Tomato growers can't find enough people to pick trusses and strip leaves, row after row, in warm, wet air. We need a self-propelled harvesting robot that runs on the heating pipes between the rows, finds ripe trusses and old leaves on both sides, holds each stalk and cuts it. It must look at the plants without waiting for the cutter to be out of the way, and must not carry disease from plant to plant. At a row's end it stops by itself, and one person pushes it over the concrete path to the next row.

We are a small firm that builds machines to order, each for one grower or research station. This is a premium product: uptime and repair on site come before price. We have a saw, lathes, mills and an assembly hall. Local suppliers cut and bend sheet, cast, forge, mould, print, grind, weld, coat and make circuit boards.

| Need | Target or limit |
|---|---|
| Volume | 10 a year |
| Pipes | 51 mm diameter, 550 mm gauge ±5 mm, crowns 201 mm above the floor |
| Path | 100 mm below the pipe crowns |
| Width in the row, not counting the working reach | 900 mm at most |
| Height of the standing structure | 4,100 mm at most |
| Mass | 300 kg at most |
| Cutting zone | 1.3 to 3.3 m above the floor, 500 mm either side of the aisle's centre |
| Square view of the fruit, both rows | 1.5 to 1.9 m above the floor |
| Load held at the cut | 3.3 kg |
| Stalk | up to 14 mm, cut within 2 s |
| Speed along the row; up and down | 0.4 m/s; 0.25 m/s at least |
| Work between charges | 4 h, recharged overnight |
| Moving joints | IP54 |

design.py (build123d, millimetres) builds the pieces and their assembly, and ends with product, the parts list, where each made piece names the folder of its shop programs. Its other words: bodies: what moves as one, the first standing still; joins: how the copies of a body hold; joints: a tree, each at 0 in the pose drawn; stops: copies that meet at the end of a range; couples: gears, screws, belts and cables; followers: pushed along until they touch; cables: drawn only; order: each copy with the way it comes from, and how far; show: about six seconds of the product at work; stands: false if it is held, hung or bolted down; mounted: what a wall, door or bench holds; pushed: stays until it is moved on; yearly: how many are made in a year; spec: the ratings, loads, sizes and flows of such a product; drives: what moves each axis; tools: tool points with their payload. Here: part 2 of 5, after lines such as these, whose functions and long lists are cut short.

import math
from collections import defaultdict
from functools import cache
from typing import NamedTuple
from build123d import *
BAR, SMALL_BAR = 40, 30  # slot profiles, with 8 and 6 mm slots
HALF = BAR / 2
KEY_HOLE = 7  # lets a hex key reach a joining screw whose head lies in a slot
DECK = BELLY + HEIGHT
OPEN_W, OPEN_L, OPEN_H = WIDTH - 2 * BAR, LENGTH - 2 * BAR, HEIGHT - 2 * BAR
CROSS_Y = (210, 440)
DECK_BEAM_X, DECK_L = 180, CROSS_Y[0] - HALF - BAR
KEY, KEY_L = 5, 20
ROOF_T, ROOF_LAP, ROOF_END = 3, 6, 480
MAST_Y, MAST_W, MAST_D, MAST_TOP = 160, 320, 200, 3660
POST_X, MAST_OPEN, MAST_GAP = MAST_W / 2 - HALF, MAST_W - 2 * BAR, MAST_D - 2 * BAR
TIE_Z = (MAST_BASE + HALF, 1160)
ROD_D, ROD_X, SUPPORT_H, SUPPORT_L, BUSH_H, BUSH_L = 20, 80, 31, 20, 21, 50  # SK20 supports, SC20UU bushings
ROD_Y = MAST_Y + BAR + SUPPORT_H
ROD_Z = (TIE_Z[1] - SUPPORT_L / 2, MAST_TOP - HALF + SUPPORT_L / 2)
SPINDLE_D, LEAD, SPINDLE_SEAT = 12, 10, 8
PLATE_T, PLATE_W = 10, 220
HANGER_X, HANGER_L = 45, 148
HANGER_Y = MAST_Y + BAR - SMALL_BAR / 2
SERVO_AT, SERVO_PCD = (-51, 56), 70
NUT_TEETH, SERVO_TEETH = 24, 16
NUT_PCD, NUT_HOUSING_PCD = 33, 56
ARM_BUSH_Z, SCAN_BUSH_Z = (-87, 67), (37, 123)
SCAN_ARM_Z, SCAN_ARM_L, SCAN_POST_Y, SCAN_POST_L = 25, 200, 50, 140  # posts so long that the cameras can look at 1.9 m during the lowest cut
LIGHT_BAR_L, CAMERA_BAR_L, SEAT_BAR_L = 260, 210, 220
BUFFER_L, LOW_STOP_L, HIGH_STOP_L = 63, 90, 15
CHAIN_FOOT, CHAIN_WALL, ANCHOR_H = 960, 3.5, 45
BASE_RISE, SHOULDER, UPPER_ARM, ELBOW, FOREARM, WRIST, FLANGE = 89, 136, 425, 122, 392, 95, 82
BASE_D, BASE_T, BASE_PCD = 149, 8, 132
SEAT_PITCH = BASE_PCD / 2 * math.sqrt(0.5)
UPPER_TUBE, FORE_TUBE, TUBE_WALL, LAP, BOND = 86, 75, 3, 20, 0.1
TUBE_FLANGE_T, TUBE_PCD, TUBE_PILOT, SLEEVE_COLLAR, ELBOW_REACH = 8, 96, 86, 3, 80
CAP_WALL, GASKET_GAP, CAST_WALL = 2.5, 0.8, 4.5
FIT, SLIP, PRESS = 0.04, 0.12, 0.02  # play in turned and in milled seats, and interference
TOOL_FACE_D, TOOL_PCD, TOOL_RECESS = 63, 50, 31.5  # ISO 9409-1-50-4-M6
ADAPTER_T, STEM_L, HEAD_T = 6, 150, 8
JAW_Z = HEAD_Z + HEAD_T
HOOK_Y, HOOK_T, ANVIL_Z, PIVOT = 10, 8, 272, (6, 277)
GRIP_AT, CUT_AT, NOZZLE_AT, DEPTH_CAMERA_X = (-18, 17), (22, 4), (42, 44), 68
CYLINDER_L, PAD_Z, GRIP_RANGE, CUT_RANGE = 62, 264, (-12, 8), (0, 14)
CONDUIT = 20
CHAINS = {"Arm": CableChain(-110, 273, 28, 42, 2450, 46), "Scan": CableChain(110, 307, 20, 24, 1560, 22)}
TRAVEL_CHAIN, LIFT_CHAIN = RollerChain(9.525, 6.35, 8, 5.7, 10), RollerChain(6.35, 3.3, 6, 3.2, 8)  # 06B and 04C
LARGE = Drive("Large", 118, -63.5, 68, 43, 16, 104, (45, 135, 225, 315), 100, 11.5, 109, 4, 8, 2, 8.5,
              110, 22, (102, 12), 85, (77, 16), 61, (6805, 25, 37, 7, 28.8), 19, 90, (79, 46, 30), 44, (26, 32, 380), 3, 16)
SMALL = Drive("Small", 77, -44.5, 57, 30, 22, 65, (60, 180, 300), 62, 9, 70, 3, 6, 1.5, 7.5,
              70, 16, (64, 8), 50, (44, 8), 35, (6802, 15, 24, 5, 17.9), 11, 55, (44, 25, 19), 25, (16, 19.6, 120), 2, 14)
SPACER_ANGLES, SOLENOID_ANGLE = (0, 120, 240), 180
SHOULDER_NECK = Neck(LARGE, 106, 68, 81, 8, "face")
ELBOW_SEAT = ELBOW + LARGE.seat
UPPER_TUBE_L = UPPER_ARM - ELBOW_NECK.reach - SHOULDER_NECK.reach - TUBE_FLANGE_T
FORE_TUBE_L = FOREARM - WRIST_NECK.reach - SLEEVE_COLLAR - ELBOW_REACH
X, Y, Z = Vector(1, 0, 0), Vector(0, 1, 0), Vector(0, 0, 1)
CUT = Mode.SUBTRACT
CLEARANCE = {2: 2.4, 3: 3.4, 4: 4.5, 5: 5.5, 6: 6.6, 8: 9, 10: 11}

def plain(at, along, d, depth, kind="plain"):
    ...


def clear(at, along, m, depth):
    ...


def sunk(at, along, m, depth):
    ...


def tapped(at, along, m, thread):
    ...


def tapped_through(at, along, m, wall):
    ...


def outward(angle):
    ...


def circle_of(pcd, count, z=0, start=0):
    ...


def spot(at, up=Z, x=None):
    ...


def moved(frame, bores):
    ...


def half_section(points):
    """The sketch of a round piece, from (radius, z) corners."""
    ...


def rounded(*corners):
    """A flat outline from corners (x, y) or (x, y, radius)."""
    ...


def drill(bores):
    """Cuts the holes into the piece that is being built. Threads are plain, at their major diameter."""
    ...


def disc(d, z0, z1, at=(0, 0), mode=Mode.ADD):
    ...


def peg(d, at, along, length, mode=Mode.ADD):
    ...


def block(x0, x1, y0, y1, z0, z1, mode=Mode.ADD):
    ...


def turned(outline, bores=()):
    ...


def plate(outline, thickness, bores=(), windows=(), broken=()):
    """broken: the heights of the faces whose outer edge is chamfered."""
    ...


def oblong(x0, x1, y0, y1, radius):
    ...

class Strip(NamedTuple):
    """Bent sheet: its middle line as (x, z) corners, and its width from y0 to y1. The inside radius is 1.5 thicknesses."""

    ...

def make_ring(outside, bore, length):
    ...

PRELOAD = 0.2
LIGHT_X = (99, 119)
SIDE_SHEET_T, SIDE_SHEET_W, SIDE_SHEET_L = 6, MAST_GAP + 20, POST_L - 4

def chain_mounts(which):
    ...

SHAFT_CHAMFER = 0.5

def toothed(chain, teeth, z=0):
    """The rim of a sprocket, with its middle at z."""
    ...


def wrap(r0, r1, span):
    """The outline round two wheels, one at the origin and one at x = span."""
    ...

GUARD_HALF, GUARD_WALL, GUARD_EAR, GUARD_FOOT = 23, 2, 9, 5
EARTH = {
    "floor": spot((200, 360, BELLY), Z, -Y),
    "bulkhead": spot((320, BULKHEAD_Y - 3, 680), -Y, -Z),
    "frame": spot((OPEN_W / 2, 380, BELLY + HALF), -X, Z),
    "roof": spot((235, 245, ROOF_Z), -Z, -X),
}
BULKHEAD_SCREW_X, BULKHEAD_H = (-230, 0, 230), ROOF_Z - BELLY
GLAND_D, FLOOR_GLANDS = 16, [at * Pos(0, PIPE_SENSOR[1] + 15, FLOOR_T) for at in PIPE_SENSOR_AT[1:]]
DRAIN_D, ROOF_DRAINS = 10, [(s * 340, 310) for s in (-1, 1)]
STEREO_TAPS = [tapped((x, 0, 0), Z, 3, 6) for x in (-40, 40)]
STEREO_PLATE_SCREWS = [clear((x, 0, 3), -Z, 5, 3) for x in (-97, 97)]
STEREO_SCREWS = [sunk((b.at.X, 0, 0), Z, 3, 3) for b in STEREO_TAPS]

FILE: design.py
def make_stereo_plate():
    return plate(oblong(-106, 106, -14, 14, 4), 3, STEREO_PLATE_SCREWS + STEREO_SCREWS)


def make_stereo_camera():
    with BuildPart() as camera:
        block(-87.5, 87.5, -16, 17, 0, 30)
        fillet(camera.edges().filter_by(Axis.Y), 9)
        for x in (-60, 60):
            peg(20, (x, -16, 15), Y, 3, CUT)
        drill(STEREO_TAPS)
    return camera.part


INLET_AT, ISOLATOR_AT, LEAD_AT = (260, 305), (205, 305), (-185, 255)
INLET_TAPS = [tapped(p, Z, 4, 11) for p in circle_of(56, 2, 0, 90)]
INLET_BORES = [clear(b.at + Vector(INLET_AT), Z, 4, ROOF_T) for b in INLET_TAPS]
ENTRY_D, ENTRY_PCD, ENTRY_CABLES = 40, 22, {"Arm": (4, 8, 8, 8), "Scan": (4, 8, 8, 4, 4)}  # a sealed entry under each cable chain
ROOF_SCREWS = [clear((x, CROSS_Y[0], 0), Z, 6, ROOF_T) for x in BULKHEAD_SCREW_X] + [clear((s * DECK_BEAM_X, 70, 0), Z, 6, ROOF_T) for s in (-1, 1)]
ROOF_HOLES = [(INLET_AT, 30), (ISOLATOR_AT, 22.4), (LEAD_AT, GLAND_D), *[((chain.x, chain.y), ENTRY_D) for chain in CHAINS.values()], *[(at, DRAIN_D) for at in ROOF_DRAINS]]
ROOF_BORES = ROOF_SCREWS + INLET_BORES + [clear((x, CROSS_Y[1], 0), Z, 6, ROOF_T) for x in BULKHEAD_SCREW_X] + [clear((*tuple(EARTH["roof"].position)[:2], 0), Z, 5, ROOF_T)] \
    + [plain((*at, 0), Z, d, ROOF_T) for at, d in ROOF_HOLES]


def entry_holes(which):
    return [plain(p, -Z, d, 3) for p, d in zip(circle_of(ENTRY_PCD, len(ENTRY_CABLES[which]), 2), ENTRY_CABLES[which])]


def roof_outline():
    w = OPEN_W / 2 + ROOF_LAP
    return oblong(-w, w, BAR - ROOF_LAP, ROOF_END, 25)


def make_roof():
    """Shuts the electrical bay from above. It laps under the top rails and over the hood's front, and drains beside the switchboard"""
    return plate(roof_outline(), ROOF_T, ROOF_BORES, broken=[0, ROOF_T])


def make_inlet():
    """IEC 60309 inlet, 16 A."""
    with BuildPart() as inlet:
        revolve(half_section([(0, 0), (34, 0), (34, 15), (24, 15), (24, 45), (27, 45), (27, 52), (23, 54), (23, 70), (0, 70)]), Axis.Z)
        drill(INLET_TAPS)
    return inlet.part


def make_mains_plug():
    return turned([(0, 70), (21, 70), (21, 88), (17, 98), (9, 102), (0, 102)])


def make_isolator():
    with BuildPart() as switch:
        disc(22, -30, 0)
        disc(34, 0, 8)
        block(-4, 4, -16, 16, 8, 24)
    return switch.part


PENDANT = (310, 220, 40)
PENDANT_AT = spot((-243, 262, 972), Vector(-1, 0, 1), -Y)
STUDS, STUD_LIFT = [Vector(x, 8) for x in (-50, 50)], 6  # the pendant hangs in two keyholes, and lifts off by hand
STAND_FOOT = [clear((-DECK_BEAM_X, y, 3), -Z, 6, 3) for y in (-70, 0)]
STAND_AT = Pos(0, CROSS_Y[0], DECK)
KEYHOLES = moved(STAND_AT.inverse() * PENDANT_AT, [plain(at + Y * up, -Z, d, 3) for at in STUDS for up, d in ((0.5, 7), (STUD_LIFT, 13))])
STAND_KNEE, STAND_TIP = [(STAND_AT.inverse() * PENDANT_AT * Pos(0, y, -1.5)).position for y in (-18, 30)]
STAND = Strip([(-166, 1.5), (STAND_KNEE.X + STAND_KNEE.Z - 1.5, 1.5), (STAND_KNEE.X, STAND_KNEE.Z), (STAND_TIP.X, STAND_TIP.Z)], -85, 115, 3, STAND_FOOT + KEYHOLES)


PENDANT_STOP_TAP = [tapped((132, 44, PENDANT[2]), -Z, 16, 14)]


def make_pendant():
    w, d, h = PENDANT
    with BuildPart() as case:
        for z, inset in ((0, 20), (12, 5), (h - 12, 0), (h - 6, 0), (h - 2, 1.5), (h, 6)):
            with BuildSketch(Plane.XY.offset(z)):
                RectangleRounded(w - 2 * inset, d - 2 * inset, 26 - inset / 2)
        loft(ruled=True)
        block(-132, 110, -85, 92, h - 3, h, CUT)
        disc(16, h, h + 3, (132, 78))
        block(w / 2 - 5, w / 2, 0, 30, 19, 32, CUT)
        for y in (-72, -34, 52, 76):
            peg(4, (w / 2, y, 24), -X, 5, CUT)
        for at in STUDS:
            peg(6, at, -Z, 3.4)
            peg(12, at - Z * 3.4, -Z, 2)
        drill(PENDANT_STOP_TAP)
    return case.part


def make_pendant_screen():
    with BuildPart() as screen:
        block(-132, 110, -85, 92, PENDANT[2] - 3, PENDANT[2] - 1)
    return screen.part


def make_pendant_stop():
    return turned([(0, -11), (8, -11), (8, 0), (16, 0), (16, 5), (10, 5), (10, 12), (16, 13), (16, 20), (9, 24), (0, 24)])


# ---------------------------------------------------------------- the two lifts

SUPPORT_BORES = [clear((x, 10 - SUPPORT_H, 0), -Y, 6, 10) for x in (-21, 21)]


def make_rod_support():
    """The rod runs along z; the foot looks toward -y."""
    with BuildPart() as support:
        block(-30, 30, -SUPPORT_H, 10 - SUPPORT_H, -SUPPORT_L / 2, SUPPORT_L / 2)
        block(-15, 15, -SUPPORT_H, 20, -SUPPORT_L / 2, SUPPORT_L / 2)
        Hole(ROD_D / 2)
        block(-1, 1, 0, 20, -SUPPORT_L / 2, SUPPORT_L / 2, CUT)
        peg(5, (-15, 15, 0), X, 30)
        drill(SUPPORT_BORES)
    return support.part


def make_guide_rod():
    with BuildPart() as rod:
        disc(ROD_D, 0, ROD_Z[1] - ROD_Z[0])
        chamfer(rod.edges().filter_by(GeomType.CIRCLE), SHAFT_CHAMFER)
    return rod.part


# Four shoes on the arm's seat run in the slots of the front posts, which take its side loads and its moment about the vertical
SHOE_T, TONGUE = (MAST_OPEN - SEAT_BAR_L) / 2 - 0.2, (38, 8, 2.8)
LIMITER_D, LIMITER_L = 15, 5  # a steel sleeve in each shoe takes the screw's preload off the acetal
SHOE_SCREW = [clear((0, 0, LIMITER_L), -Z, 8, LIMITER_L)]
SHOE_HOLE = [plain((0, 0, SHOE_T + TONGUE[2]), -Z, LIMITER_D, SHOE_T + TONGUE[2])]


def shoe_outline():
    return oblong(-HALF, HALF, 1 - HALF, HALF - 1, 3)


def tongue_outline():
    with BuildSketch() as outline:
        SlotOverall(*TONGUE[:2])
    return outline.sketch


def make_slide_shoe():
    with BuildPart() as shoe:
        extrude(shoe_outline(), SHOE_T, dir=Z)
        extrude(Pos(0, 0, SHOE_T) * tongue_outline(), TONGUE[2], dir=Z)
        drill(SHOE_HOLE)
    return shoe.part


# The scan lift's upper stop stands on a rear post, where the arm's carriage passes it
SCAN_STOP, SCAN_BUFFER_AT = (50, 60, 20), (83, 106)
SCAN_STOP_BORES = [clear((x, 0, SCAN_STOP[0]), -Z, 8, SCAN_STOP[0]) for x in (-15, 15)]


def make_scan_stop():
    reach, w, h = SCAN_STOP
    with BuildPart() as stop:
        block(-w / 2, w / 2, -h / 2, h / 2, 0, reach)
        drill(SCAN_STOP_BORES)
    return stop.part


BUSH_TAPS = [tapped((x, -BUSH_H, z), Y, 6, 12) for x in (-20, 20) for z in (-20, 20)]


def make_bushing():
    with BuildPart() as bushing:
        extrude(rounded((-27, -BUSH_H), (27, -BUSH_H), (27, 14), (15, 14), (10, 20), (-10, 20), (-15, 14), (-27, 14)), BUSH_L / 2, both=True)
        Hole((ROD_D + FIT) / 2)
        drill(BUSH_TAPS)
    return bushing.part


SPINDLE_Z = (TIE_Z[1] + HALF + SPINDLE_SEAT, MAST_TOP - BAR - 0.5)
SPINDLE_ENDS = (TIE_Z[1] - HALF + 1, MAST_TOP - 1)


def make_spindle():
    (z0, z1), (end0, end1) = SPINDLE_Z, SPINDLE_ENDS
    return turned([(0, end0), (5, end0), (5, z0), (SPINDLE_D / 2, z0), (SPINDLE_D / 2, z1), (5, z1), (5, end1), (0, end1)])


SPINDLE_SEAT_OUTLINE = [(5.1, 0), (18, 0), (18, 3), (11, 3), (11, SPINDLE_SEAT), (5.1, SPINDLE_SEAT)]


def make_spindle_seat():
    return turned(SPINDLE_SEAT_OUTLINE)


def carriage_screws(bush_z):
    """A carriage plate lies in x and y, with its back, where the bushings sit, on z = 0."""
    return [sunk((s * ROD_X + b.at.X, z + b.at.Z, PLATE_T), -Z, 6, PLATE_T) for s in (-1, 1) for z in bush_z for b in BUSH_TAPS]


SEAT_BAR_SCREWS = [clear((x, s * SEAT_PITCH, 0), Z, 8, PLATE_T) for x in (-30, 30) for s in (-1, 1)]
ARM_HANGER_SCREWS = [clear((s * HANGER_X, y, 0), Z, 5, PLATE_T) for s in (-1, 1) for y in (-102, -80)]
SCAN_HANGER_SCREWS = [clear((s * HANGER_X, y, 0), Z, 5, PLATE_T) for s in (-1, 1) for y in (60, 130)]
SENSOR_BORE = [clear((0, 0, 10), -Z, 4, 10)]
ARM_SENSOR_AT = (-92, -87)
ARM_PLATE_BORES = carriage_screws(ARM_BUSH_Z) + SEAT_BAR_SCREWS + ARM_HANGER_SCREWS + [tapped_through((*ARM_SENSOR_AT, PLATE_T), -Z, 4, PLATE_T)]
BEAM_NOTCH = (BAR + 12, 12)  # width and depth: lets the arm's plate rise round the upper spindle beam while the stops give
FLAG_TAPS = [tapped_through((ROD_X, y, PLATE_T), -Z, 5, PLATE_T) for y in (27, 47)]
SCAN_SENSORS = {"Scan top switch": (92, 123), "Gap switch": (-92, 123)}
SCAN_KEY_HOLES = [plain((s * HANGER_X, SCAN_ARM_Z, PLATE_T), -Z, KEY_HOLE, PLATE_T) for s in (-1, 1)]  # in line with the hangers' own
SCAN_PLATE_BORES = carriage_screws(SCAN_BUSH_Z) + SCAN_HANGER_SCREWS + SCAN_KEY_HOLES + FLAG_TAPS + [tapped_through((*at, PLATE_T), -Z, 4, PLATE_T) for at in SCAN_SENSORS.values()]
# The flag is still 16 mm over the foot switch as the scan carriage lands on its stops
FLAG_SCREWS = [clear((-2, 0, b.at.Y), X, 5, 2) for b in FLAG_TAPS]
FLAG = Strip([(-1, 57), (-1, -41), (-28, -41)], -12, 12, 2, FLAG_SCREWS)


def make_arm_plate():
    w, low, high = PLATE_W / 2, ARM_BUSH_Z[0] - BUSH_L / 2 - 5, ARM_BUSH_Z[1] + BUSH_L / 2 + 5
    notch = [(BEAM_NOTCH[0] / 2, high, 4), (BEAM_NOTCH[0] / 2, high - BEAM_NOTCH[1], 6)]
    side = [(w, low, 4), (w, -30, 4), (58, -30, 6), (58, 30, 6), (w, 30, 4), (w, high, 4), *notch]
    return plate(rounded(*side, *[(-x, *rest) for x, *rest in side[::-1]]), PLATE_T, ARM_PLATE_BORES, [oblong(-35, 35, -18, 18, 10)])


def make_scan_plate():
    w, low, high = PLATE_W / 2, SCAN_BUSH_Z[0] - BUSH_L / 2 - 5, SCAN_BUSH_Z[1] + BUSH_L / 2 + 5
    side = [(32, 48, 6), (32, low, 4), (w, low, 4), (w, high, 4)]
    return plate(rounded(*side, *[(-x, *rest) for x, *rest in side[::-1]]), PLATE_T, SCAN_PLATE_BORES, [oblong(-24, 24, 65, 125, 10)])


def make_limit_sensor():
    with BuildPart() as sensor:
        extrude(oblong(-16, 16, -8, 8, 2), 10, dir=Z)
        drill(SENSOR_BORE)
    return sensor.part


# The nut drive. Its origin lies on the spindle, in the top face of the drive plate.
NUT_BEARING = (6005, 25, 47, 12, 32)
NUT_HOUSING_TAPS = [tapped(p, Z, 5, 12) for p in circle_of(NUT_HOUSING_PCD, 4)]
SERVO_TAPS = [tapped(p, Z, 5, 9) for p in circle_of(SERVO_PCD, 4, 0, 45)]
under_drive_plate = lambda points, m: [clear((p.X, p.Y, -PLATE_T), Z, m, PLATE_T) for p in points]
HOUSING_SCREWS = under_drive_plate([b.at for b in NUT_HOUSING_TAPS], 5)
SERVO_SCREWS = [b._replace(d=CLEARANCE[6]) for b in under_drive_plate([b.at + Vector(SERVO_AT) for b in SERVO_TAPS], 5)]  # wide, to tension the chain
HANGER_SCREWS = under_drive_plate([Vector(s * HANGER_X, HANGER_Y - ROD_Y) for s in (-1, 1)], 6)
FITTING_SCREW = [clear((0, HANGER_Y - ROD_Y - 4, 0), -Z, 6, PLATE_T)]
BUFFER_TAP = [tapped_through((*SCAN_BUFFER_AT, 0), -Z, 6, PLATE_T)]
CUP_EAR_T, CUP_DEPTH = 3, 40.5
CUP_SCREWS = [clear((x, y, -PLATE_T - CUP_EAR_T), Z, 4, CUP_EAR_T) for x, y in ((43, 5), (-42, -14))]


def anchor_at(which):
    return Vector(CHAINS[which].end_x, CHAINS[which].y - ROD_Y)


def anchor_taps(which):
    return [tapped(Y * s * (CHAINS[which].width / 2 - 6), Z, 4, 12) for s in (-1, 1)]


def anchor_screws(which):
    return under_drive_plate([b.at + anchor_at(which) for b in anchor_taps(which)], 4)


def drive_plate_bores(which):
    return (HOUSING_SCREWS + SERVO_SCREWS + HANGER_SCREWS + (FITTING_SCREW if which == "Arm" else BUFFER_TAP) + anchor_screws(which)
            + [tapped_through((b.at.X, b.at.Y, -PLATE_T), Z, 4, PLATE_T) for b in CUP_SCREWS] + [plain((0, 0, 0), -Z, 38, PLATE_T), plain((*SERVO_AT, 0), -Z, 52, PLATE_T)])


def make_drive_plate(which):
    """The arm's is cut back to let the scan carriage's cable chain and stop pass; the scan carriage's has an ear for its buffer."""
    front, lane = HANGER_Y - ROD_Y - SMALL_BAR / 2, anchor_at("Arm").Y + CHAINS["Arm"].width / 2
    x, y = SCAN_BUFFER_AT
    corner = [(60, lane, 4), (4, lane, 10), (-12, 88, 6)] if which == "Arm" else [(60, 36, 10), (x + 13, y - 16, 10), (x + 13, y + 12, 8), (x - 17, y + 12, 10), (36, 88, 10)]
    with BuildPart() as piece:
        extrude(rounded((-60, front, 4), (60, front, 4), *corner, (-84, 88, 6), (-84, 23, 6), (-60, 23, 6)), PLATE_T, dir=-Z)
        drill(drive_plate_bores(which))
    return piece.part


def make_chain_cup():
    """Guards the lift chain and keeps its grease. With its two screws out, it slides down the spindle."""
    turn, span = Rot(0, 0, math.degrees(math.atan2(SERVO_AT[1], SERVO_AT[0]))), math.hypot(*SERVO_AT)
    with BuildPart() as cup:
        extrude(Pos(0, 0, -PLATE_T) * turn * wrap(35.5, 28, span), CUP_DEPTH, dir=-Z)
        for b in CUP_SCREWS:
            ear = Rot(0, 0, math.degrees(math.atan2(b.at.Y, b.at.X))) * oblong(30, math.hypot(b.at.X, b.at.Y) + 6, -6, 6, 5)
            extrude(Pos(0, 0, -PLATE_T) * ear, CUP_EAR_T, dir=-Z)
        extrude(Pos(0, 0, -PLATE_T) * turn * wrap(35.5 - GUARD_WALL, 28 - GUARD_WALL, span), CUP_DEPTH - GUARD_WALL, dir=-Z, mode=CUT)
        Hole(12.5)
        drill(CUP_SCREWS)
    return cup.part


PAIR_L = 2 * NUT_BEARING[3]
NUT_HOUSING_OUTLINE = [(24, 0), (32.5, 0), (33, 0.5), (33, 28), (32, 29), (21, 29), (21, PAIR_L), (23.5 - PRESS / 2, PAIR_L), (23.5 - PRESS / 2, 0.5)]
SLEEVE_FACE, SLEEVE_TOP, HUB_L, RIM_Z = -PLATE_T - 7, PAIR_L + 13, 16, -12
SLEEVE_OUTLINE = [(12.02, SLEEVE_FACE), (21, SLEEVE_FACE), (21, -PLATE_T - 1), (14.1, -PLATE_T - 1), (14.1, 0), (12.505, 0), (12.505, PAIR_L - 0.5), (11.2, PAIR_L - 0.5),
                  (11.2, PAIR_L + 2.5), (12.5, PAIR_L + 2.5), (12.5, SLEEVE_TOP - 1.2), (11.3, SLEEVE_TOP), (7, SLEEVE_TOP), (7, -7), (12.02, -7)]
SLEEVE_THREAD = (25, 1.5, PAIR_L + 2.5, SLEEVE_TOP)
SLEEVE_TAPS = [tapped_through(p, Z, 4, 6) for p in circle_of(NUT_PCD, 4, SLEEVE_FACE, 45)]
NUT_FACE = SLEEVE_FACE - HUB_L - 10
NUT_SCREWS = [clear((b.at.X, b.at.Y, NUT_FACE), Z, 4, 10 + HUB_L) for b in SLEEVE_TAPS]


def make_nut_housing():
    return turned(NUT_HOUSING_OUTLINE, NUT_HOUSING_TAPS)


def make_nut_sleeve():
    return turned(SLEEVE_OUTLINE, SLEEVE_TAPS)


def make_lock_nut():
    with BuildPart() as nut:
        revolve(half_section([(12.5, 0), (16, 0), (19, 5.5), (19, 10), (12.5, 10)]), Axis.Z)
        with Locations((0, 0, 8)), PolarLocations(19, 4):
            Box(4, 5, 6, mode=CUT)
    return nut.part


def make_ball_nut():
    with BuildPart() as nut:
        disc(42, NUT_FACE, NUT_FACE + 10)
        disc(24, NUT_FACE, -8)
        Hole((SPINDLE_D + FIT) / 2)
        drill([b._replace(d=4.2, depth=10) for b in NUT_SCREWS])
    return nut.part


def make_nut_sprocket():
    with BuildPart() as sprocket:
        add(toothed(LIFT_CHAIN, NUT_TEETH, RIM_Z))
        disc(41, -HUB_L, 0)
        Hole(12.02)
        drill([b._replace(at=b.at - Z * (NUT_FACE + HUB_L), d=4.2) for b in NUT_SCREWS])
    return sprocket.part


PINION_TAP = [tapped((0, 12.5, -4), -Y, 4, 5.5)]


def make_servo_sprocket():
    with BuildPart() as sprocket:
        add(toothed(LIFT_CHAIN, SERVO_TEETH, RIM_Z))
        disc(25, -HUB_L, 0)
        Hole(7)
        block(0, 9.3, -KEY / 2, KEY / 2, -HUB_L, 0, CUT)
        peg(4, PINION_TAP[0].at + Y * 2, -Y, 12, CUT)
    return sprocket.part


def make_servo():
    """60 square face, 50 pilot, 70 bolt circle."""
    with BuildPart() as servo:
        block(-30, 30, -30, 30, 0, 112)
        chamfer(servo.edges().filter_by(Axis.Z), 2.5)
        disc(54, 112, 130)
        disc(50, -3, 0)
        block(30, 42, 6, 26, 84, 104)
        disc(14.1, -3, 20, mode=CUT)
        drill(SERVO_TAPS)
    return servo.part


def make_servo_shaft():
    with BuildPart() as shaft:
        disc(14, -30, 20)
        block(0, 9, -KEY / 2, KEY / 2, -30, -12)
    return shaft.part


BUFFER_FOOT = 4


def make_buffer():
    return turned([(3.3, 0), (12.5, 0), (12.5, 2 - BUFFER_L), (10.5, -BUFFER_L), (5.5, -BUFFER_L), (5.5, -BUFFER_FOOT), (3.3, -BUFFER_FOOT)])


FITTING_TAP = [tapped((0, 0, 0), -Z, 6, 12)]
FITTING_BEND, FITTING_BORE, FITTING_NOSE = 24, 17, 12
FITTING_MOUTH = Vector(0, -43, -20)


def make_conduit_fitting():
    """A swept elbow from +x to -y, which passes the camera cable, the hose and the valve's lead side by side."""
    axis = Axis(FITTING_MOUTH + X * FITTING_BEND, -Z)
    with BuildPart() as fitting:
        extrude(oblong(-17, 17, -31, 14, 6), 40, dir=-Z)
        chamfer(fitting.edges().group_by(Axis.Z)[0], 4)
        peg(28, FITTING_MOUTH, -Y, FITTING_NOSE)
        for d, mode in ((FITTING_BORE + 6, Mode.ADD), (FITTING_BORE, CUT)):
            with BuildSketch(Plane(spot(FITTING_MOUTH, Y))):
                Circle(d / 2)
            revolve(axis=axis, revolution_arc=90, mode=mode)
        peg(FITTING_BORE, FITTING_MOUTH, -Y, FITTING_NOSE, CUT)
        drill(FITTING_TAP)
    return fitting.part


def chain_taps(which):
    x = CHAINS[which].x
    way = X if x < 0 else -X
    return [tapped(-way * (POST_X - SIDE_SHEET_T / 2 - abs(x)) + Z * z, way, 5, 12) for z in chain_mounts(which)]


def make_cable_chain(which):
    """The standing run, link by link, with its two mounting blocks."""
    _, _, link, width, top, _ = CHAINS[which]
    count = round((top - CHAIN_FOOT) / (1.5 * link))
    with BuildPart() as chain:
        block(-link / 2, link / 2, -width / 2, width / 2, CHAIN_FOOT, top)
        with Locations(*[(s * link / 2, 0, CHAIN_FOOT + (top - CHAIN_FOOT) * k / count) for s in (-1, 1) for k in range(1, count)]):
            Box(CHAIN_WALL, width, 4, mode=CUT)
        for b in chain_taps(which):
            peg(20, b.at, b.along, abs(b.at.X))
        block(CHAIN_WALL - link / 2, link / 2 - CHAIN_WALL, CHAIN_WALL - width / 2, width / 2 - CHAIN_WALL, CHAIN_FOOT, top, CUT)
        drill(chain_taps(which))
    return chain.part


def make_chain_anchor(which):
    """The chain's moving end, with a window for the cables."""
    _, _, link, width, _, _ = CHAINS[which]
    with BuildPart() as anchor:
        block(-link / 2, link / 2, -width / 2, width / 2, 0, ANCHOR_H)
        block(-link / 2, link / 2, CHAIN_WALL - width / 2, width / 2 - CHAIN_WALL, 16, ANCHOR_H - 6, CUT)
        drill(anchor_taps(which))
    return anchor.part


LIGHT = (42, 52, 155)
LIGHT_TAPS = [tapped((x - sum(LIGHT_X) / 2, 0, 0), Z, 6, 12) for x in LIGHT_X]


def make_flood_light():
    """It shines toward +x."""
    w, d, h = LIGHT
    with BuildPart() as light:
        block(-w / 2, w / 2 - 3, -d / 2, d / 2, 0, h)
        chamfer(light.edges().filter_by(Axis.Z).group_by(Axis.X)[0], 3)
        with Locations((-w / 2, 0, h / 2 + 10)), GridLocations(1, 10, 1, 4):
            Box(8, 5, h - 20, mode=CUT)
        for s in (-1, 1):
            for x, z in ((x, z) for x in (-12, 12) for z in (7, h / 2, h - 7)):
                peg(4, (x, s * d / 2, z), -Y * s, 1, CUT)
        drill(LIGHT_TAPS)
    return light.part


def make_light_window():
    w, d, h = LIGHT
    with BuildPart() as window:
        block(w / 2 - 3, w / 2, -d / 2, d / 2, 0, h)
    return window.part


SCAN_CAMERA_TAPS = [tapped((x, 0, 15), -Z, 3, 6) for x in (12, 32)]
TAB_SCREW = [clear((-18, 0, 3), -Z, 5, 3)]
TAB_CAMERA_SCREWS = [clear((b.at.X, 0, 3), -Z, 3, 3) for b in SCAN_CAMERA_TAPS]


def make_camera_tab():
    return plate(oblong(-34, 42, -14, 14, 3), 3, TAB_SCREW + TAB_CAMERA_SCREWS)


def make_scan_camera():
    with BuildPart() as camera:
        block(2, 44, -15, 15, -15, 15)
        chamfer(camera.edges().filter_by(Axis.X), 2)
        for d, x, length in ((24, 44, 10), (30, 54, 12), (27, 66, 4), (30, 70, 10), (33, 80, 13)):
            peg(d, (x, 0, 0), X, length)
        peg(26, (93, 0, 0), -X, 4, CUT)
        drill(SCAN_CAMERA_TAPS)
    return camera.part


# ---------------------------------------------------------------- the arm's castings

def seam_angles(size):
    return [360 * (k + 0.5) / size.count for k in range(size.count)]


def seam_bores(size):
    """The radial screws and the dowel of a socket that opens toward +z, with its end on z = 0."""
    wall = (size.rebate - size.spigot) / 2 + 1
    at = lambda angle: outward(angle) * size.rebate / 2 - Z * size.screw_ring
    return [sunk(at(a), -outward(a), size.m, wall) for a in seam_angles(size)] + [plain(at(0), -X, 3, wall, "reamed")]


def spigot_bores(size):
    """The same holes in the spigot, which points toward -z from its shoulder on z = 0."""
    at = lambda angle: outward(angle) * size.spigot / 2 - Z * size.screw_ring
    wall = 2 * size.m - 1
    return [tapped_through(at(a), -outward(a), size.m, wall) for a in seam_angles(size)] + [plain(at(0), -X, 3, wall + 1, "reamed")]


def cut_socket(size, end):
    """Machines a socket for a hub at the location 'end', with the rebate for the band."""
    at, way = end.position, Plane(end).z_dir
    peg(size.spigot, at, -way, size.spigot_l + 0.5, CUT)
    add(end * Pos(0, 0, -0.6) * Solid.make_cone(size.spigot / 2 - 0.3, size.spigot / 2 + 0.6, 0.9), mode=CUT)
    add(end * Pos(0, 0, -size.band_l) * Solid.make_cylinder(size.d, size.band_l).cut(Solid.make_cylinder(size.rebate / 2, size.band_l)), mode=CUT)
    drill(moved(end, seam_bores(size)))


UPPER_LAP, FORE_LAP = (d / 2 - TUBE_WALL - BOND for d in (UPPER_TUBE, FORE_TUBE))
LAP_CHAMFER = 1


def cut_spigot(r, shoulder):
    """Machines a spigot for a bonded tube, with its lead-in."""
    add(shoulder * turned([(r, 0), (LARGE.d / 2, 0), (LARGE.d / 2, LAP), (r - LAP_CHAMFER, LAP), (r, LAP - LAP_CHAMFER)]), mode=CUT)


def neck_end(neck):
    return spot(X * neck.reach, X, Y)


def rim_plane(size, lift=0):
    slant = math.radians(size.slant)
    return Plane(spot(Z * size.rim, Vector(-math.sin(slant), 0, math.cos(slant)), Vector(math.cos(slant), 0, math.sin(slant)))).offset(lift)


def cap_seats(size):
    """The flat seats of the cap's screws, just under the slanted rim."""
    points = [outward(a) * size.cap_pcd / 2 for a in size.cap_angles]
    return [p + Z * round(size.rim + p.X * math.tan(math.radians(size.slant)) - 1.5) for p in points]


def cap_taps(size):
    return [tapped(p, -Z, 3, 7.5) for p in cap_seats(size)]


def gear_taps(size):
    return [tapped(p, Z, size.m, 2.7 * size.m) for p in circle_of(*size.gear_holes, size.shoulder, 180 / size.gear_holes[1])]


TUBE_TAPS = [tapped(p, -Z, 4, 10) for p in circle_of(TUBE_PCD, 12, 0, 15)]
OVERRUN = 40  # the barrel and the neck run on this far as core prints


@cache
def housing_skin(neck):
    """The blended T of barrel and neck, before its ends are cut."""
    s = neck.size
    with BuildPart() as skin:
        disc(s.d, s.mouth - OVERRUN, s.top + OVERRUN)
        peg(neck.d, (0, 0, 0), X, neck.reach + LAP + OVERRUN)
        fillet(skin.edges().filter_by(GeomType.BSPLINE), neck.blend)
    return skin.part


@cache
def housing_room(neck, wall=CAST_WALL):
    """What the sand core leaves hollow, with stock on the seats. The cables pass over the ledge into the neck."""
    s = neck.size
    with BuildPart() as room:
        peg(neck.room, (0, 0, 0), X, neck.reach + LAP + OVERRUN)
        disc(s.gear + 8, s.mouth - OVERRUN, s.ledge, mode=CUT)
        with BuildSketch(Plane.XZ):
            add(rounded((0, s.mouth - OVERRUN), (s.gear / 2 - 2, s.mouth - OVERRUN), (s.gear / 2 - 2, s.shoulder - 2, 2.5), (s.can / 2 - 1.5, s.shoulder - 2), (s.can / 2 - 1.5, s.ledge),
                        (s.d / 2 - wall, s.ledge + 2, 2.5), (s.d / 2 - wall, s.top + OVERRUN), (0, s.top + OVERRUN)))
        revolve(axis=Axis.Z)
    return room.part


def cap_bosses(size):
    r, wall = 4 if size is SMALL else 4.5, (size.d - size.cap_pcd) / 2 - 2.5
    with BuildPart() as boss:
        with BuildSketch(Plane.XY.offset(-12)):
            Circle(r)
            Polygon((-1, -r + 0.5), (wall, -r - 0.5), (wall, r + 0.5), (-1, r - 0.5), align=None)
        extrude(amount=40)
    return [Pos(p) * Rot(0, 0, a) * boss.part for p, a in zip(cap_seats(size), size.cap_angles)]


def make_housing(neck):
    s, end = neck.size, neck_end(neck)
    with BuildPart() as housing:
        add(housing_skin(neck))
        add(housing_room(neck), mode=CUT)
        add(cap_bosses(s))
        split(bisect_by=Plane.XY.offset(s.mouth))
        split(bisect_by=rim_plane(s), keep=Keep.BOTTOM)
        split(bisect_by=Plane.YZ.offset(neck.reach + LAP * (neck.end == "spigot")), keep=Keep.BOTTOM)
        revolve(half_section([(0, s.mouth), (s.gear / 2 + 0.5, s.mouth), (s.gear / 2, s.mouth + 0.5), (s.gear / 2, s.shoulder), (s.can / 2 + 0.5, s.shoulder), (s.can / 2 + 0.5, s.ledge + 2), (0, s.ledge + 2)]), Axis.Z, mode=CUT)
        for p in cap_seats(s):
            disc(6, p.Z, s.top, (p.X, p.Y), CUT)
        drill(gear_taps(s) + cap_taps(s))
        if neck.end == "socket":
            cut_socket(s, end)
        elif neck.end == "face":
            peg(TUBE_PILOT, end.position, -X, 4, CUT)
            drill(moved(end, TUBE_TAPS))
        else:
            cut_spigot(UPPER_LAP, end)
    return housing.part


ELBOW_D, ELBOW_END_D, ELBOW_KNEE = 116, 77, (70, 45)
ELBOW_END = Pos(0, 0, ELBOW_SEAT)
ELBOW_ROOMS = (LARGE.spigot - 5, 59)


@cache
def elbow_bend(wall):
    """Round sections that fan from the joint's seam over to the tube; with a wall, the room inside."""
    x, z = ELBOW_KNEE
    sections = []
    for angle in (0, 22.5, 45, 67.5, 90):
        c, s = math.cos(math.radians(angle)), math.sin(math.radians(angle))
        inner = Vector(x - (x - ELBOW_D / 2) * c, 0, z - (z - ELBOW_END_D / 2) * s)
        outer = Vector(x - (x + ELBOW_D / 2) * c, 0, z - (z + ELBOW_END_D / 2) * s)
        across = (inner - outer).normalized()
        sections.append(spot((inner + outer) / 2, across.cross(Y), across) * Face(Wire.make_circle((inner - outer).length / 2 - wall)))
    with BuildPart() as bend:
        loft(sections)
    return bend.part


def make_elbow():
    x, z = ELBOW_KNEE
    with BuildPart() as elbow:
        add(elbow_bend(0))
        disc(ELBOW_D, z, ELBOW_SEAT)
        peg(ELBOW_END_D, (x, 0, 0), X, ELBOW_REACH - x)
        add(spot(X * ELBOW_REACH, X) * turned([(0, 0), (FORE_LAP, 0), (FORE_LAP, LAP - LAP_CHAMFER), (FORE_LAP - LAP_CHAMFER, LAP), (0, LAP)]))
        add(elbow_bend(CAST_WALL), mode=CUT)
        disc(ELBOW_ROOMS[0], z - 1, ELBOW_SEAT, mode=CUT)
        peg(ELBOW_ROOMS[1], (x - 1, 0, 0), X, 2 * LAP, CUT)
        cut_socket(LARGE, ELBOW_END)
    return elbow.part


CROWN = ((0, 0), (0.5, 0.25), (1.5, 0.55), (3.2, 0.8), (6, 0.94), (11, 1))  # how far in, and how far up from the rim to the top


def cap_body(size, wall):
    """Sections that level out from the slanted rim to the flat top."""
    slope = math.tan(math.radians(size.slant))
    foot = size.rim + GASKET_GAP * math.hypot(1, slope) - bool(wall)
    sections = []
    for inset, rise in CROWN:
        r, tilt = size.d / 2 - inset - wall, slope * (1 - rise)
        plane = spot(Z * (foot + (size.top - wall - foot) * rise), Vector(-tilt, 0, 1), Vector(1, 0, tilt))
        sections.append(plane * Face(Wire([Edge.make_ellipse(r * math.hypot(1, tilt), r)])))
    with BuildPart() as body:
        loft(sections)
    return body.part


def cap_screws(size):
    return [clear(p + Z * 4, -Z, 3, 4) for p in cap_seats(size)]


CAP_RECESS, CAP_BOSS = 6.2, 9.2
NOTCH_RISE = {"Large": 0.72, "Small": 0.55}  # how far up from its seat a screw's recess opens to the outside, before the wall beside it thins to a feather edge


def cap_slot(seat, angle, width, z):
    """A sketch at height z that runs from round a cap's screw out through the wall."""
    with BuildSketch(Plane.XY.offset(z)) as slot:
        with Locations(Vector(seat.X, seat.Y) + outward(angle) * width):
            SlotCenterToCenter(2 * width, width, rotation=angle)
    return slot.sketch

def make_cap(size):
    screws = list(zip(cap_seats(size), size.cap_angles))
    with BuildPart() as room:
        add(cap_body(size, CAP_WALL))
        for p, angle in screws:
            extrude(cap_slot(p, angle, CAP_BOSS, 0), size.top, mode=CUT)
    with BuildPart() as cap:
        add(cap_body(size, 0))
        add(room.part, mode=CUT)
        for p, angle in screws:
            disc(5.5, p.Z, p.Z + 4, (p.X, p.Y))
            disc(CAP_RECESS, p.Z + 4, size.top + 1, (p.X, p.Y), CUT)
            extrude(cap_slot(p, angle, CAP_RECESS, p.Z + NOTCH_RISE[size.name] * (size.top - p.Z)), size.top, mode=CUT)
        drill(cap_screws(size))
    return cap.part


def make_gasket(size):
    stretch = 1 / math.cos(math.radians(size.slant))
    with BuildPart() as gasket:
        with BuildSketch():
            Ellipse((size.d / 2 - 0.3) * stretch, size.d / 2 - 0.3)
            Ellipse((size.d / 2 - 2.8) * stretch, size.d / 2 - 2.8, mode=CUT)
        extrude(amount=1)
    return gasket.part


# ---------------------------------------------------------------- the arm's turned pieces

def socket_outline(size, z, outside):
    """The end of a turned piece that takes a hub, from its outside over the end at z to the socket's floor."""
    return [(outside / 2, z - size.band_l), (size.rebate / 2, z - size.band_l), (size.rebate / 2, z), (size.spigot / 2 + 0.3, z), (size.spigot / 2, z - 0.3), (size.spigot / 2, z - size.spigot_l - 0.5)]


def spigot_outline(size, z):
    """A spigot under its shoulder at z, from its bore round to the shoulder."""
    r, end = (size.spigot - SLIP) / 2, z - size.spigot_l
    return [(size.spigot / 2 - 2 * size.m + 1, end), (r - 0.5, end), (r, end + 0.5), (r, z)]


BASE_TOP = BASE_RISE + LARGE.seat
BASE_FLOOR, BASE_HOLE = 6, 32
BASE_OUTLINE = [(BASE_HOLE / 2, 0), (BASE_D / 2, 0), (BASE_D / 2, BASE_T - 2), (BASE_D / 2 - 2, BASE_T), (58, BASE_T), *socket_outline(LARGE, BASE_TOP, 116), (46, BASE_TOP - 12), (46, BASE_FLOOR), (BASE_HOLE / 2, BASE_FLOOR)]
BASE_SCREWS = [clear(p, -Z, 8, BASE_T)._replace(d=8.5) for p in circle_of(BASE_PCD, 4, BASE_T, 45)]
BASE_BORES = BASE_SCREWS + [plain(p, -Z, 8, BASE_T, "reamed") for p in circle_of(BASE_PCD + 1, 2, BASE_T, 90)] + moved(Pos(0, 0, BASE_TOP), seam_bores(LARGE))


def make_arm_base():
    return turned(BASE_OUTLINE, BASE_BORES)


def seal_groove(s):
    return [(s.mouth + s.hub_top) / 2 + 0.2 + way * 0.65 * s.cord for way in (-1, 1)]


def hub_outline(s):
    """A rim centres it on the reducer's output ring; the cable tube stands on a shoulder."""
    r, (low, high), seat = s.gear / 2 - 0.3, seal_groove(s), (s.bearing[2] - PRESS / 2) / 2
    spigot, pilot, rim, tube = spigot_outline(s, s.seat), (s.output + PRESS) / 2, s.gear_face - 1, (s.tube + FIT) / 2
    return [(s.tube / 2 - 0.5, s.floor), (spigot[0][0], s.floor), *spigot, (r, s.seat),
            (r, low), (s.groove / 2, low), (s.groove / 2, high), (r, high), (r, s.hub_top),
            (s.output / 2 + 2, s.hub_top), (s.output / 2 + 2, rim), (pilot + 0.3, rim), (pilot, rim - 0.3), (pilot, s.output_face),
            (seat + 0.3, s.output_face), (seat, s.output_face - 0.3), (seat, s.web), (seat - 1.5, s.web), (seat - 1.5, s.web - 1),
            (tube + 0.3, s.web - 1), (tube, s.web - 1.3), (tube, s.tube_z), (s.tube / 2 - 0.5, s.tube_z)]


def hub_screws(s):
    return [clear(p, Z, s.m, s.output_face - s.floor) for p in circle_of(*s.output_holes, s.floor)]


def hub_bores(s):
    return hub_screws(s) + moved(Pos(0, 0, s.seat), spigot_bores(s))


def make_hub(size):
    return turned(hub_outline(size), hub_bores(size))


BEARING_FLOAT = 1.2


def can_outline(s):
    """The rotor's upper bearing slides in its seat, under a wave spring."""
    seat, bore, wall, flange = (s.bearing[2] + PRESS) / 2, s.stator[0] / 2 + 0.02, s.gear_back + s.bearing[3] + BEARING_FLOAT, s.gear / 2 - FIT
    return [(seat + 0.3, s.gear_back), (flange, s.gear_back), (flange, s.shoulder), (s.can / 2, s.shoulder), (s.can / 2, s.can_top),
            (bore + 0.3, s.can_top), (bore, s.can_top - 0.3), (bore, s.stator_z), (bore - 1.5, s.stator_z), (bore - 1.5, wall + 2.5),
            (seat - 2.5, wall + 2.5), (seat - 2.5, wall), (seat, wall), (seat, s.gear_back + 0.3)]


def can_bores(s):
    return [clear(b.at - Z * s.m, Z, s.m, s.m) for b in gear_taps(s)] + [tapped(outward(a) * s.spacer_pcd / 2 + Z * s.can_top, -Z, 3, 7) for a in SPACER_ANGLES]


def make_motor_can(size):
    return turned(can_outline(size), can_bores(size))


def shaft_sizes(s):
    """Diameters of the seats for the wave generator, the rotor and the brake's hub."""
    return s.bearing[1] + 1.5, s.bearing[1] - 0.5, s.bearing[1] - 2


def shaft_outline(s):
    journal, collar = s.bearing[1] / 2 + 0.003, s.bearing[4] / 2
    wave, rotor, star = (d / 2 for d in shaft_sizes(s))
    top, wave, star = s.shaft_top, wave + PRESS / 2, star + PRESS * 0.75
    return [(s.hollow / 2, s.web), (journal - 0.3, s.web), (journal, s.web + 0.3), (journal, s.output_face), (wave, s.output_face), (wave, s.wave_top), (collar, s.wave_top),
            (collar, s.gear_back), (journal, s.gear_back), (journal, s.stator_z), (rotor - 0.02, s.stator_z), (rotor - 0.02, s.clutch_z), (star, s.clutch_z),
            (star, top - 0.3), (star - 0.3, top), (s.hollow / 2, top)]


def make_rotor_shaft(size):
    return turned(shaft_outline(size))


def cable_tube_length(s):
    return s.board_z - 2 - s.tube_z


def make_cable_tube(size):
    return make_ring(size.tube, size.tube - 2, cable_tube_length(size))


TUBE_BUSH_L = 8


def make_tube_bush(s):
    """Sits in the top of the rotor shaft, and steadies the cable tube under the output encoder."""
    r = s.tube / 2 + 0.03
    return turned([(r + 0.3, 0), (s.hollow / 2, 0), (s.hollow / 2, TUBE_BUSH_L), (r, TUBE_BUSH_L), (r, 0.6)])


def seam_ring_outline(s):
    r, bore = s.d / 2 - 0.5, s.gear / 2 - 0.3 - 2 * PRESS
    return [(bore, s.seat), (r, s.seat), (r, s.mouth - 0.3), (bore, s.mouth - 0.3)]


def make_seam_ring(size):
    return turned(seam_ring_outline(size))


BAND_T, BAND_STRETCH = 2.5, 1  # its bore is drawn as it is before it is stretched on


def make_band(size):
    return make_ring(size.rebate + 2 * BAND_T, size.rebate - 2 * BAND_STRETCH, size.band_l)


TUBE_FLANGE_OUTLINE = [(36, -3), ((TUBE_PILOT - SLIP) / 2 - 0.5, -3), ((TUBE_PILOT - SLIP) / 2, -2.5), ((TUBE_PILOT - SLIP) / 2, 0), (SHOULDER_NECK.d / 2, 0), (SHOULDER_NECK.d / 2, TUBE_FLANGE_T - 1),
                       (SHOULDER_NECK.d / 2 - 1, TUBE_FLANGE_T), (UPPER_LAP, TUBE_FLANGE_T), (UPPER_LAP, TUBE_FLANGE_T + LAP - 1), (UPPER_LAP - 1, TUBE_FLANGE_T + LAP), (36, TUBE_FLANGE_T + LAP)]
TUBE_FLANGE_SCREWS = [clear(b.at + Z * TUBE_FLANGE_T, -Z, 4, TUBE_FLANGE_T) for b in TUBE_TAPS]
TUBE_SLEEVE_OUTLINE = [*spigot_outline(SMALL, 0), (FORE_TUBE / 2, 0), (FORE_TUBE / 2, SLEEVE_COLLAR), (FORE_LAP, SLEEVE_COLLAR), (FORE_LAP, SLEEVE_COLLAR + LAP - 1),
                       (FORE_LAP - 1, SLEEVE_COLLAR + LAP), (31.5, SLEEVE_COLLAR + LAP), (31.5, 4), (spigot_outline(SMALL, 0)[0][0], 4)]


def make_tube_flange():
    return turned(TUBE_FLANGE_OUTLINE, TUBE_FLANGE_SCREWS)


def make_tube_sleeve():
    return turned(TUBE_SLEEVE_OUTLINE, spigot_bores(SMALL))


def make_upper_tube():
    return make_ring(UPPER_TUBE, UPPER_TUBE - 2 * TUBE_WALL, UPPER_TUBE_L)


def make_fore_tube():
    return make_ring(FORE_TUBE, FORE_TUBE - 2 * TUBE_WALL, FORE_TUBE_L)


TOOL_FLANGE_L, TOOL_FLOOR = FLANGE + SMALL.seat, 13
TOOL_FLANGE_OUTLINE = [(0, 6), (TOOL_RECESS / 2, 6), (TOOL_RECESS / 2, 0.5), (TOOL_RECESS / 2 + 0.5, 0), (TOOL_FACE_D / 2, 0), (TOOL_FACE_D / 2, 5), (36.5, 5), (37.5, 6),
                       *socket_outline(SMALL, TOOL_FLANGE_L, 75), (30, TOOL_FLANGE_L - SMALL.spigot_l - 0.5), (30, TOOL_FLOOR), (0, TOOL_FLOOR)]
TOOL_TAPS = [tapped(p, Z, 6, 8) for p in circle_of(TOOL_PCD, 4)]
DOWEL_ANGLE = 45
TOOL_DOWEL = outward(DOWEL_ANGLE) * TOOL_PCD / 2
TOOL_SOCKET = tapped_through((37.5, 0, 20), -X, 8, 7.5)
TOOL_FLANGE_BORES = TOOL_TAPS + [plain(TOOL_DOWEL, Z, 6, 7, "reamed"), TOOL_SOCKET] + moved(Pos(0, 0, TOOL_FLANGE_L), seam_bores(SMALL))


def make_tool_flange():
    return turned(TOOL_FLANGE_OUTLINE, TOOL_FLANGE_BORES)


def make_tool_socket():
    return turned([(0, -8), (4, -8), (4, 0), (5.5, 0), (5.5, 8), (0, 8)])


CONVERTER = (25.4, 10.2)


def make_tool_converter():
    half = CONVERTER[0] / 2
    return plate(oblong(-half, half, -half, half, 2), CONVERTER[1])


# ---------------------------------------------------------------- inside a joint

def make_flexspline(s):
    """The gear's fixed part: the hat-shaped flexspline on the outer ring of the crossed roller bearing."""
    r, wave, race = s.gear / 2 - FIT / 2, s.wave / 2, (s.gear_face + s.gear_back) / 2
    with BuildPart() as gear:
        revolve(half_section([(s.output / 2 + 0.03, s.gear_face), (r, s.gear_face), (r, s.gear_back), (s.output / 2, s.gear_back), (s.output / 2, s.gear_back - 0.5), (wave, s.gear_back - 0.5),
                              (wave, s.output_face + 1), (wave + 0.8, s.output_face + 1), (wave + 0.8, s.gear_back - 1.3), (s.output / 2 + 0.03, s.gear_back - 1.3),
                              (s.output / 2 + 0.03, race + 2), (s.output / 2 + 2.03, race), (s.output / 2 + 0.03, race - 2)]), Axis.Z)
        drill(gear_screws(s))
    return gear.part


def gear_screws(s):
    return [clear((b.at.X, b.at.Y, s.gear_face), Z, s.m, s.gear_l) for b in gear_taps(s)]


def output_taps(s):
    return [tapped((b.at.X, b.at.Y, s.output_face), Z, s.m, 2.5 * s.m) for b in hub_screws(s)]


def make_circular_spline(s):
    """The gear's output: the toothed ring and the bearing's inner ring in one."""
    r, wave, race = s.output / 2, s.wave / 2, (s.gear_face + s.gear_back) / 2
    return turned([(wave + 0.85, s.output_face), (r, s.output_face), (r, race - 2), (r + 2, race), (r, race + 2), (r, s.gear_back - 2.5), (wave + 2, s.gear_back - 2.5),
                   (wave + 2, s.wave_top), (wave + 0.85, s.wave_top)], output_taps(s))


def make_wave_generator(s):
    bore, r, low = shaft_sizes(s)[0] / 2, s.wave / 2 - 0.03, s.output_face + 1.5
    return turned([(bore, low), (r, low), (r, s.wave_top), (r - 4, s.wave_top), (r - 4, s.wave_top - 2), (bore + 3, s.wave_top - 2), (bore + 3, s.wave_top), (bore, s.wave_top)])


def make_stator(s):
    outside, bore, length = s.stator
    with BuildPart() as stator:
        disc(outside, 0, length)
        Hole(bore / 2)
        with Locations((0, 0, length)), PolarLocations((outside + bore) / 4 - 1, 12):
            Box((outside - bore) / 2 - 4, 1.5, 6, mode=CUT)
    return stator.part


def make_rotor(s):
    return make_ring(s.stator[1] - 1, shaft_sizes(s)[1], s.stator[2] - 3)


def solenoid_screws(s):
    return [clear(outward(SOLENOID_ANGLE) * (s.star / 2 + 7) + Y * y + Z * 1.5, -Z, 2, 1.5) for y in (-7.5, 7.5)]


def brake_plate_bores(s):
    return [clear(outward(a) * s.spacer_pcd / 2 + Z * s.plate_t, -Z, 3, s.plate_t) for a in SPACER_ANGLES] + [tapped_through((b.at.X, b.at.Y, s.plate_t), -Z, 2, s.plate_t) for b in solenoid_screws(s)]


def lead_hole(s):
    return outward(60) * (s.star / 2 + 5)


def make_lead_bush(s):
    """Keeps the motor's leads off the edge of the brake plate."""
    r = s.bush / 2
    return turned([(r - 1, -s.plate_t - 1), (r - 0.3, -s.plate_t - 1), (r + 2 * PRESS, -s.plate_t), (r + 2 * PRESS, 0), (r + 1, 0), (r + 1, 0.6), (r - 1, 0.6)])


def board_sockets(s):
    """Where the cable from the neck, the cable from the hollow shaft and the brake's leads meet the board."""
    return outward(-68) * (s.can / 2 - 7.5), outward(150) * (s.can / 2 - 6.5), outward(SOLENOID_ANGLE + 30) * (s.can / 2 - 6)


def make_brake_plate(s):
    with BuildPart() as piece:
        disc(s.can, 0, s.plate_t)
        with BuildSketch():
            with Locations(*[outward(a) * s.spacer_pcd / 2 for a in SPACER_ANGLES]):
                Circle(4)
        extrude(amount=s.plate_t)
        Hole(s.clutch[1] / 2 + 1)
        disc(s.bush, 0, s.plate_t, tuple(lead_hole(s))[:2], CUT)
        drill(brake_plate_bores(s))
    return piece.part


BRAKE_STROKE, PIN_D, PIN_Z, STAR_GAP = 2.5, 3.5, 3, 38
# The star is a slip clutch: a wave spring presses it against its hub's flange. When the pin catches it, it slips at 2.2 Nm (0.4 in the wrists),
# which holds the joint's peak torque of 1.5 Nm (0.28) at the rotor, and turns the arm's energy into heat.
CLUTCH_SPRING, CIRCLIP_T, GROOVE_W, GROOVE_DEPTH = 1.5, 0.7, 0.8, 0.4


def circlip_z(s):
    return s.star_z - CLUTCH_SPRING - CIRCLIP_T


def brake_hub_outline(s):
    bore, r, flange, low, under = shaft_sizes(s)[2] / 2, s.clutch[0] / 2, s.clutch[1] / 2, circlip_z(s), s.star_z + s.plate_t
    return [(bore + 0.3, s.clutch_z), (r - 0.3, s.clutch_z), (r, s.clutch_z + 0.3), (r, low), (r - GROOVE_DEPTH, low), (r - GROOVE_DEPTH, low + GROOVE_W), (r, low + GROOVE_W),
            (r, under), (flange, under), (flange, s.clutch_top), (bore, s.clutch_top), (bore, s.clutch_z + 0.3)]


def make_brake_hub(size):
    return turned(brake_hub_outline(size))


def make_circlip(s):
    with BuildPart() as clip:
        disc(s.clutch[1], 0, CIRCLIP_T)
        Hole(s.clutch[0] / 2 - GROOVE_DEPTH - PRELOAD / 2)
        block(0, s.clutch[1], -0.75, 0.75, 0, CIRCLIP_T, CUT)
    return clip.part


def make_brake_star(s):
    """Six teeth with radial flanks, which can't push the pin back."""
    with BuildPart() as star:
        with BuildSketch():
            Circle(s.star / 2)
            with PolarLocations(0, 6):
                Polygon((0, 0), *[tuple(outward(way * STAR_GAP / 2) * s.star)[:2] for way in (-1, 1)], align=None, mode=CUT)
            Circle(s.star / 2 - BRAKE_STROKE - 0.2)
        extrude(amount=s.plate_t)
        Hole(s.clutch[0] / 2 + 0.1)
    return star.part


def make_brake_pin(s):
    """Drawn with current on, clear of the star; the solenoid's spring pushes it in when the current fails."""
    with BuildPart() as pin:
        peg(4.94, (-s.star / 2 - 11.5, 0, PIN_Z), X, 4)
        peg(PIN_D, (-s.star / 2 - 11.5, 0, PIN_Z), X, 11)
    return pin.part


def make_solenoid(s):
    x = -s.star / 2
    with BuildPart() as solenoid:
        block(x - 13.5, x - 2.5, -5, 5, 0, 7)
        block(x - 10, x - 4, -10, 10, 0, 1.5)
        peg(5, (x - 11.5, 0, PIN_Z), X, 4 + BRAKE_STROKE, CUT)
        peg(PIN_D + 0.06, (x - 11.5, 0, PIN_Z), X, 11, CUT)
        drill(solenoid_screws(s))
    return solenoid.part


def make_motor_encoder(s):
    bore, low, high = shaft_sizes(s)[2] / 2 + 0.04, s.clutch_top, s.board_z - 2
    return turned([(bore, low), (bore + 2.5, low), (bore + 2.5, low + 1.5), (bore + 5.5, low + 1.5), (bore + 5.5, high), (bore + 2.5, high), (bore + 2.5, high - 4), (bore, high - 4)])


def make_output_encoder(s):
    return make_ring(s.tube + 5, s.tube + 0.05, 3)


def make_spacer(s):
    with BuildPart() as spacer:
        with BuildSketch():
            RegularPolygon(2.5, 6, major_radius=False, rotation=30)
        extrude(amount=s.spacer)
        disc(3, -s.plate_t - 5, 0)
        drill(spacer_tap(s))
    return spacer.part


def spacer_tap(s):
    return [tapped((0, 0, s.spacer), -Z, 3, 6)]


BOARD_T, SOCKET_H = 1.6, 7


def board_screws(s):
    return [clear(outward(a) * s.spacer_pcd / 2 + Z * BOARD_T, -Z, 3, BOARD_T)._replace(d=3.2) for a in SPACER_ANGLES]


def make_board(s):
    with BuildPart() as board:
        with BuildSketch():
            Circle(s.can / 2)
            with Locations(*[outward(a) * s.spacer_pcd / 2 for a in SPACER_ANGLES]):
                Circle(4)
            Circle(s.tube / 2 - 0.5, mode=CUT)
        extrude(amount=BOARD_T)
        drill(board_screws(s))
    return board.part


def make_cable_tie(d):
    """Round a tube of diameter d, with a loop toward +x for the conduit."""
    span = (d + CONDUIT) / 2 + 1
    with BuildPart() as tie:
        extrude(wrap(d / 2 + 1.2, CONDUIT / 2 + 1.7, span), 2.4, both=True)
        extrude(wrap(d / 2, CONDUIT / 2 + 0.5, span), 2.4, both=True, mode=CUT)
        block(-d / 2 - 5, -d / 2 - 0.5, -3, 3, -3.5, 3.5)
    return tie.part


# ---------------------------------------------------------------- the tool; z runs from the flange to the jaws

ADAPTER_OUTLINE = [(0, -4), ((TOOL_RECESS - FIT) / 2 - 0.5, -4), ((TOOL_RECESS - FIT) / 2, -3.5), ((TOOL_RECESS - FIT) / 2, 0), (TOOL_FACE_D / 2, 0), (TOOL_FACE_D / 2, ADAPTER_T - 0.5),
                   (TOOL_FACE_D / 2 - 0.5, ADAPTER_T), (0, ADAPTER_T)]
ADAPTER_SCREWS = [clear(b.at + Z * ADAPTER_T, -Z, 6, ADAPTER_T) for b in TOOL_TAPS]
ADAPTER_STEM_SCREW = [sunk((0, 0, -4), Z, 8, ADAPTER_T + 4)]
DOWEL_SLOT_AT = outward(-DOWEL_ANGLE) * TOOL_PCD / 2
DOWEL_SLOT = (7, 6 + FIT / 2)  # radial, so that the flange's dowel only clocks the adapter and the pilot alone centres it
STEM_DOWEL = (-15, -15)  # stands in a corner void of the stem, which it keeps from turning
ADAPTER_BORES = ADAPTER_SCREWS + ADAPTER_STEM_SCREW + [plain((*STEM_DOWEL, ADAPTER_T), -Z, 5, ADAPTER_T, "reamed")]


def dowel_slot():
    with BuildSketch() as outline:
        with Locations(DOWEL_SLOT_AT):
            SlotOverall(*DOWEL_SLOT, rotation=-DOWEL_ANGLE)
    return outline.sketch


def make_tool_adapter():
    with BuildPart() as adapter:
        revolve(half_section(ADAPTER_OUTLINE), Axis.Z)
        extrude(dowel_slot(), ADAPTER_T, mode=CUT)
        drill(ADAPTER_BORES)
    return adapter.part


HOOK_SCREW_X = (-4, 6)
HEAD_STEM_SCREW = [sunk((0, 0, HEAD_T), -Z, 8, HEAD_T)]
HEAD_HOOK_SCREWS = [sunk((x, HOOK_Y + HOOK_T / 2, 0), Z, 3, HEAD_T) for x in HOOK_SCREW_X]
DEPTH_CAMERA_TAPS = [tapped((0, y, 0), Z, 3, 6) for y in (-22.5, 22.5)]
HEAD_CAMERA_SCREWS = [clear(b.at + X * s * DEPTH_CAMERA_X, Z, 3, HEAD_T) for s in (-1, 1) for b in DEPTH_CAMERA_TAPS]
CYLINDER_TAPS = [tapped((x, 0, 0), Z, 3, 9) for x in (-5, 5)]
GRIP_SCREWS, CUT_SCREWS = ([sunk(b.at + Vector(at), Z, 3, HEAD_T) for b in CYLINDER_TAPS] for at in (GRIP_AT, CUT_AT))  # two each, which also clock the rods
HEAD_BORES = HEAD_STEM_SCREW + HEAD_HOOK_SCREWS + HEAD_CAMERA_SCREWS + GRIP_SCREWS + CUT_SCREWS + [clear((*NOZZLE_AT, 0), Z, 10, HEAD_T), plain((*STEM_DOWEL, HEAD_T), -Z, 5, HEAD_T, "reamed")]


def make_head_plate():
    w = DEPTH_CAMERA_X + 9
    return plate(rounded((-w, -30, 6), (-52, -30, 6), (-40, -22, 10), (40, -22, 10), (52, -30, 6), (w, -30, 6), (w, 30, 6), (58, 30, 4), (58, 60, 12), (26, 60, 12), (22, 26, 6),
                         (-44, 26, 10), (-52, 30, 6), (-w, 30, 6)), HEAD_T, HEAD_BORES)


HOOK_BORES = [tapped((x, JAW_Z, HOOK_T / 2), Y, 3, 9) for x in HOOK_SCREW_X] + [tapped_through((*PIVOT, HOOK_T), -Z, 3, HOOK_T)]


THROAT_X, JAW_X = -6, -29
REBATE, REBATE_DEPTH, REBATE_R = (THROAT_X - 3.5, THROAT_X + 4.5, 240, ANVIL_Z), 2.8, 2  # the track of the counter blade


def make_hook():
    """The post and the anvil on which the stalk is held. Its y is the tool's z."""
    with BuildPart() as hook:
        extrude(rounded((-8.5, JAW_Z), (10.5, JAW_Z), (10.5, JAW_Z + 16, 4), (8, JAW_Z + 24, 4), (8, 262, 4), (13, 270, 4), (13, 284, 5), (-8, 284, 10), (-32, 278, 1.5), (-32, ANVIL_Z, 1.5),
                        (THROAT_X, ANVIL_Z, 1), (THROAT_X, JAW_Z + 24, 4), (-8.5, JAW_Z + 16, 4)), HOOK_T, dir=Z)
        extrude(Pos(0, 0, HOOK_T) * oblong(*REBATE, REBATE_R), REBATE_DEPTH, dir=-Z, mode=CUT)
        drill(HOOK_BORES)
    return hook.part


BLADE_T, BLADE_EDGE, BLADE_BEVEL, CRANK = 2, (-36, -10, -4), 25, CUT_AT[0] - PIVOT[0]
BLADE_BORE = [plain((0, 0, BLADE_T), -Z, 4, BLADE_T, "reamed")]


# The rod's pin passes the pivot at half stroke. The blade swings 47 degrees, and cuts right through a stalk of 16 in the throat.
CUT_PIN_Z = PIVOT[1] - CUT_RANGE[1] / 2
TAIL = math.degrees(math.atan2(CUT_RANGE[1] / 2, CRANK))


def blade_outline():
    tip, heel, edge = BLADE_EDGE
    tail, waist = lambda u, v: tuple(outward(-TAIL) * u + outward(90 - TAIL) * v)[:2], 6 * math.tan(math.radians(TAIL / 2))
    with BuildSketch() as outline:
        add(rounded((tip, edge), (heel, edge), (heel + 3, -6, 1), (-waist, -6, 6), (*tail(CRANK + 8, -6), 3), (*tail(CRANK + 8, 6), 3), (waist, 6, 6), (-10, 6, 10), (tip, 2, 1)))
        with Locations(tail(CRANK + 0.7, 0)):
            SlotOverall(7, 3.5, rotation=-TAIL, mode=CUT)
    return outline.sketch
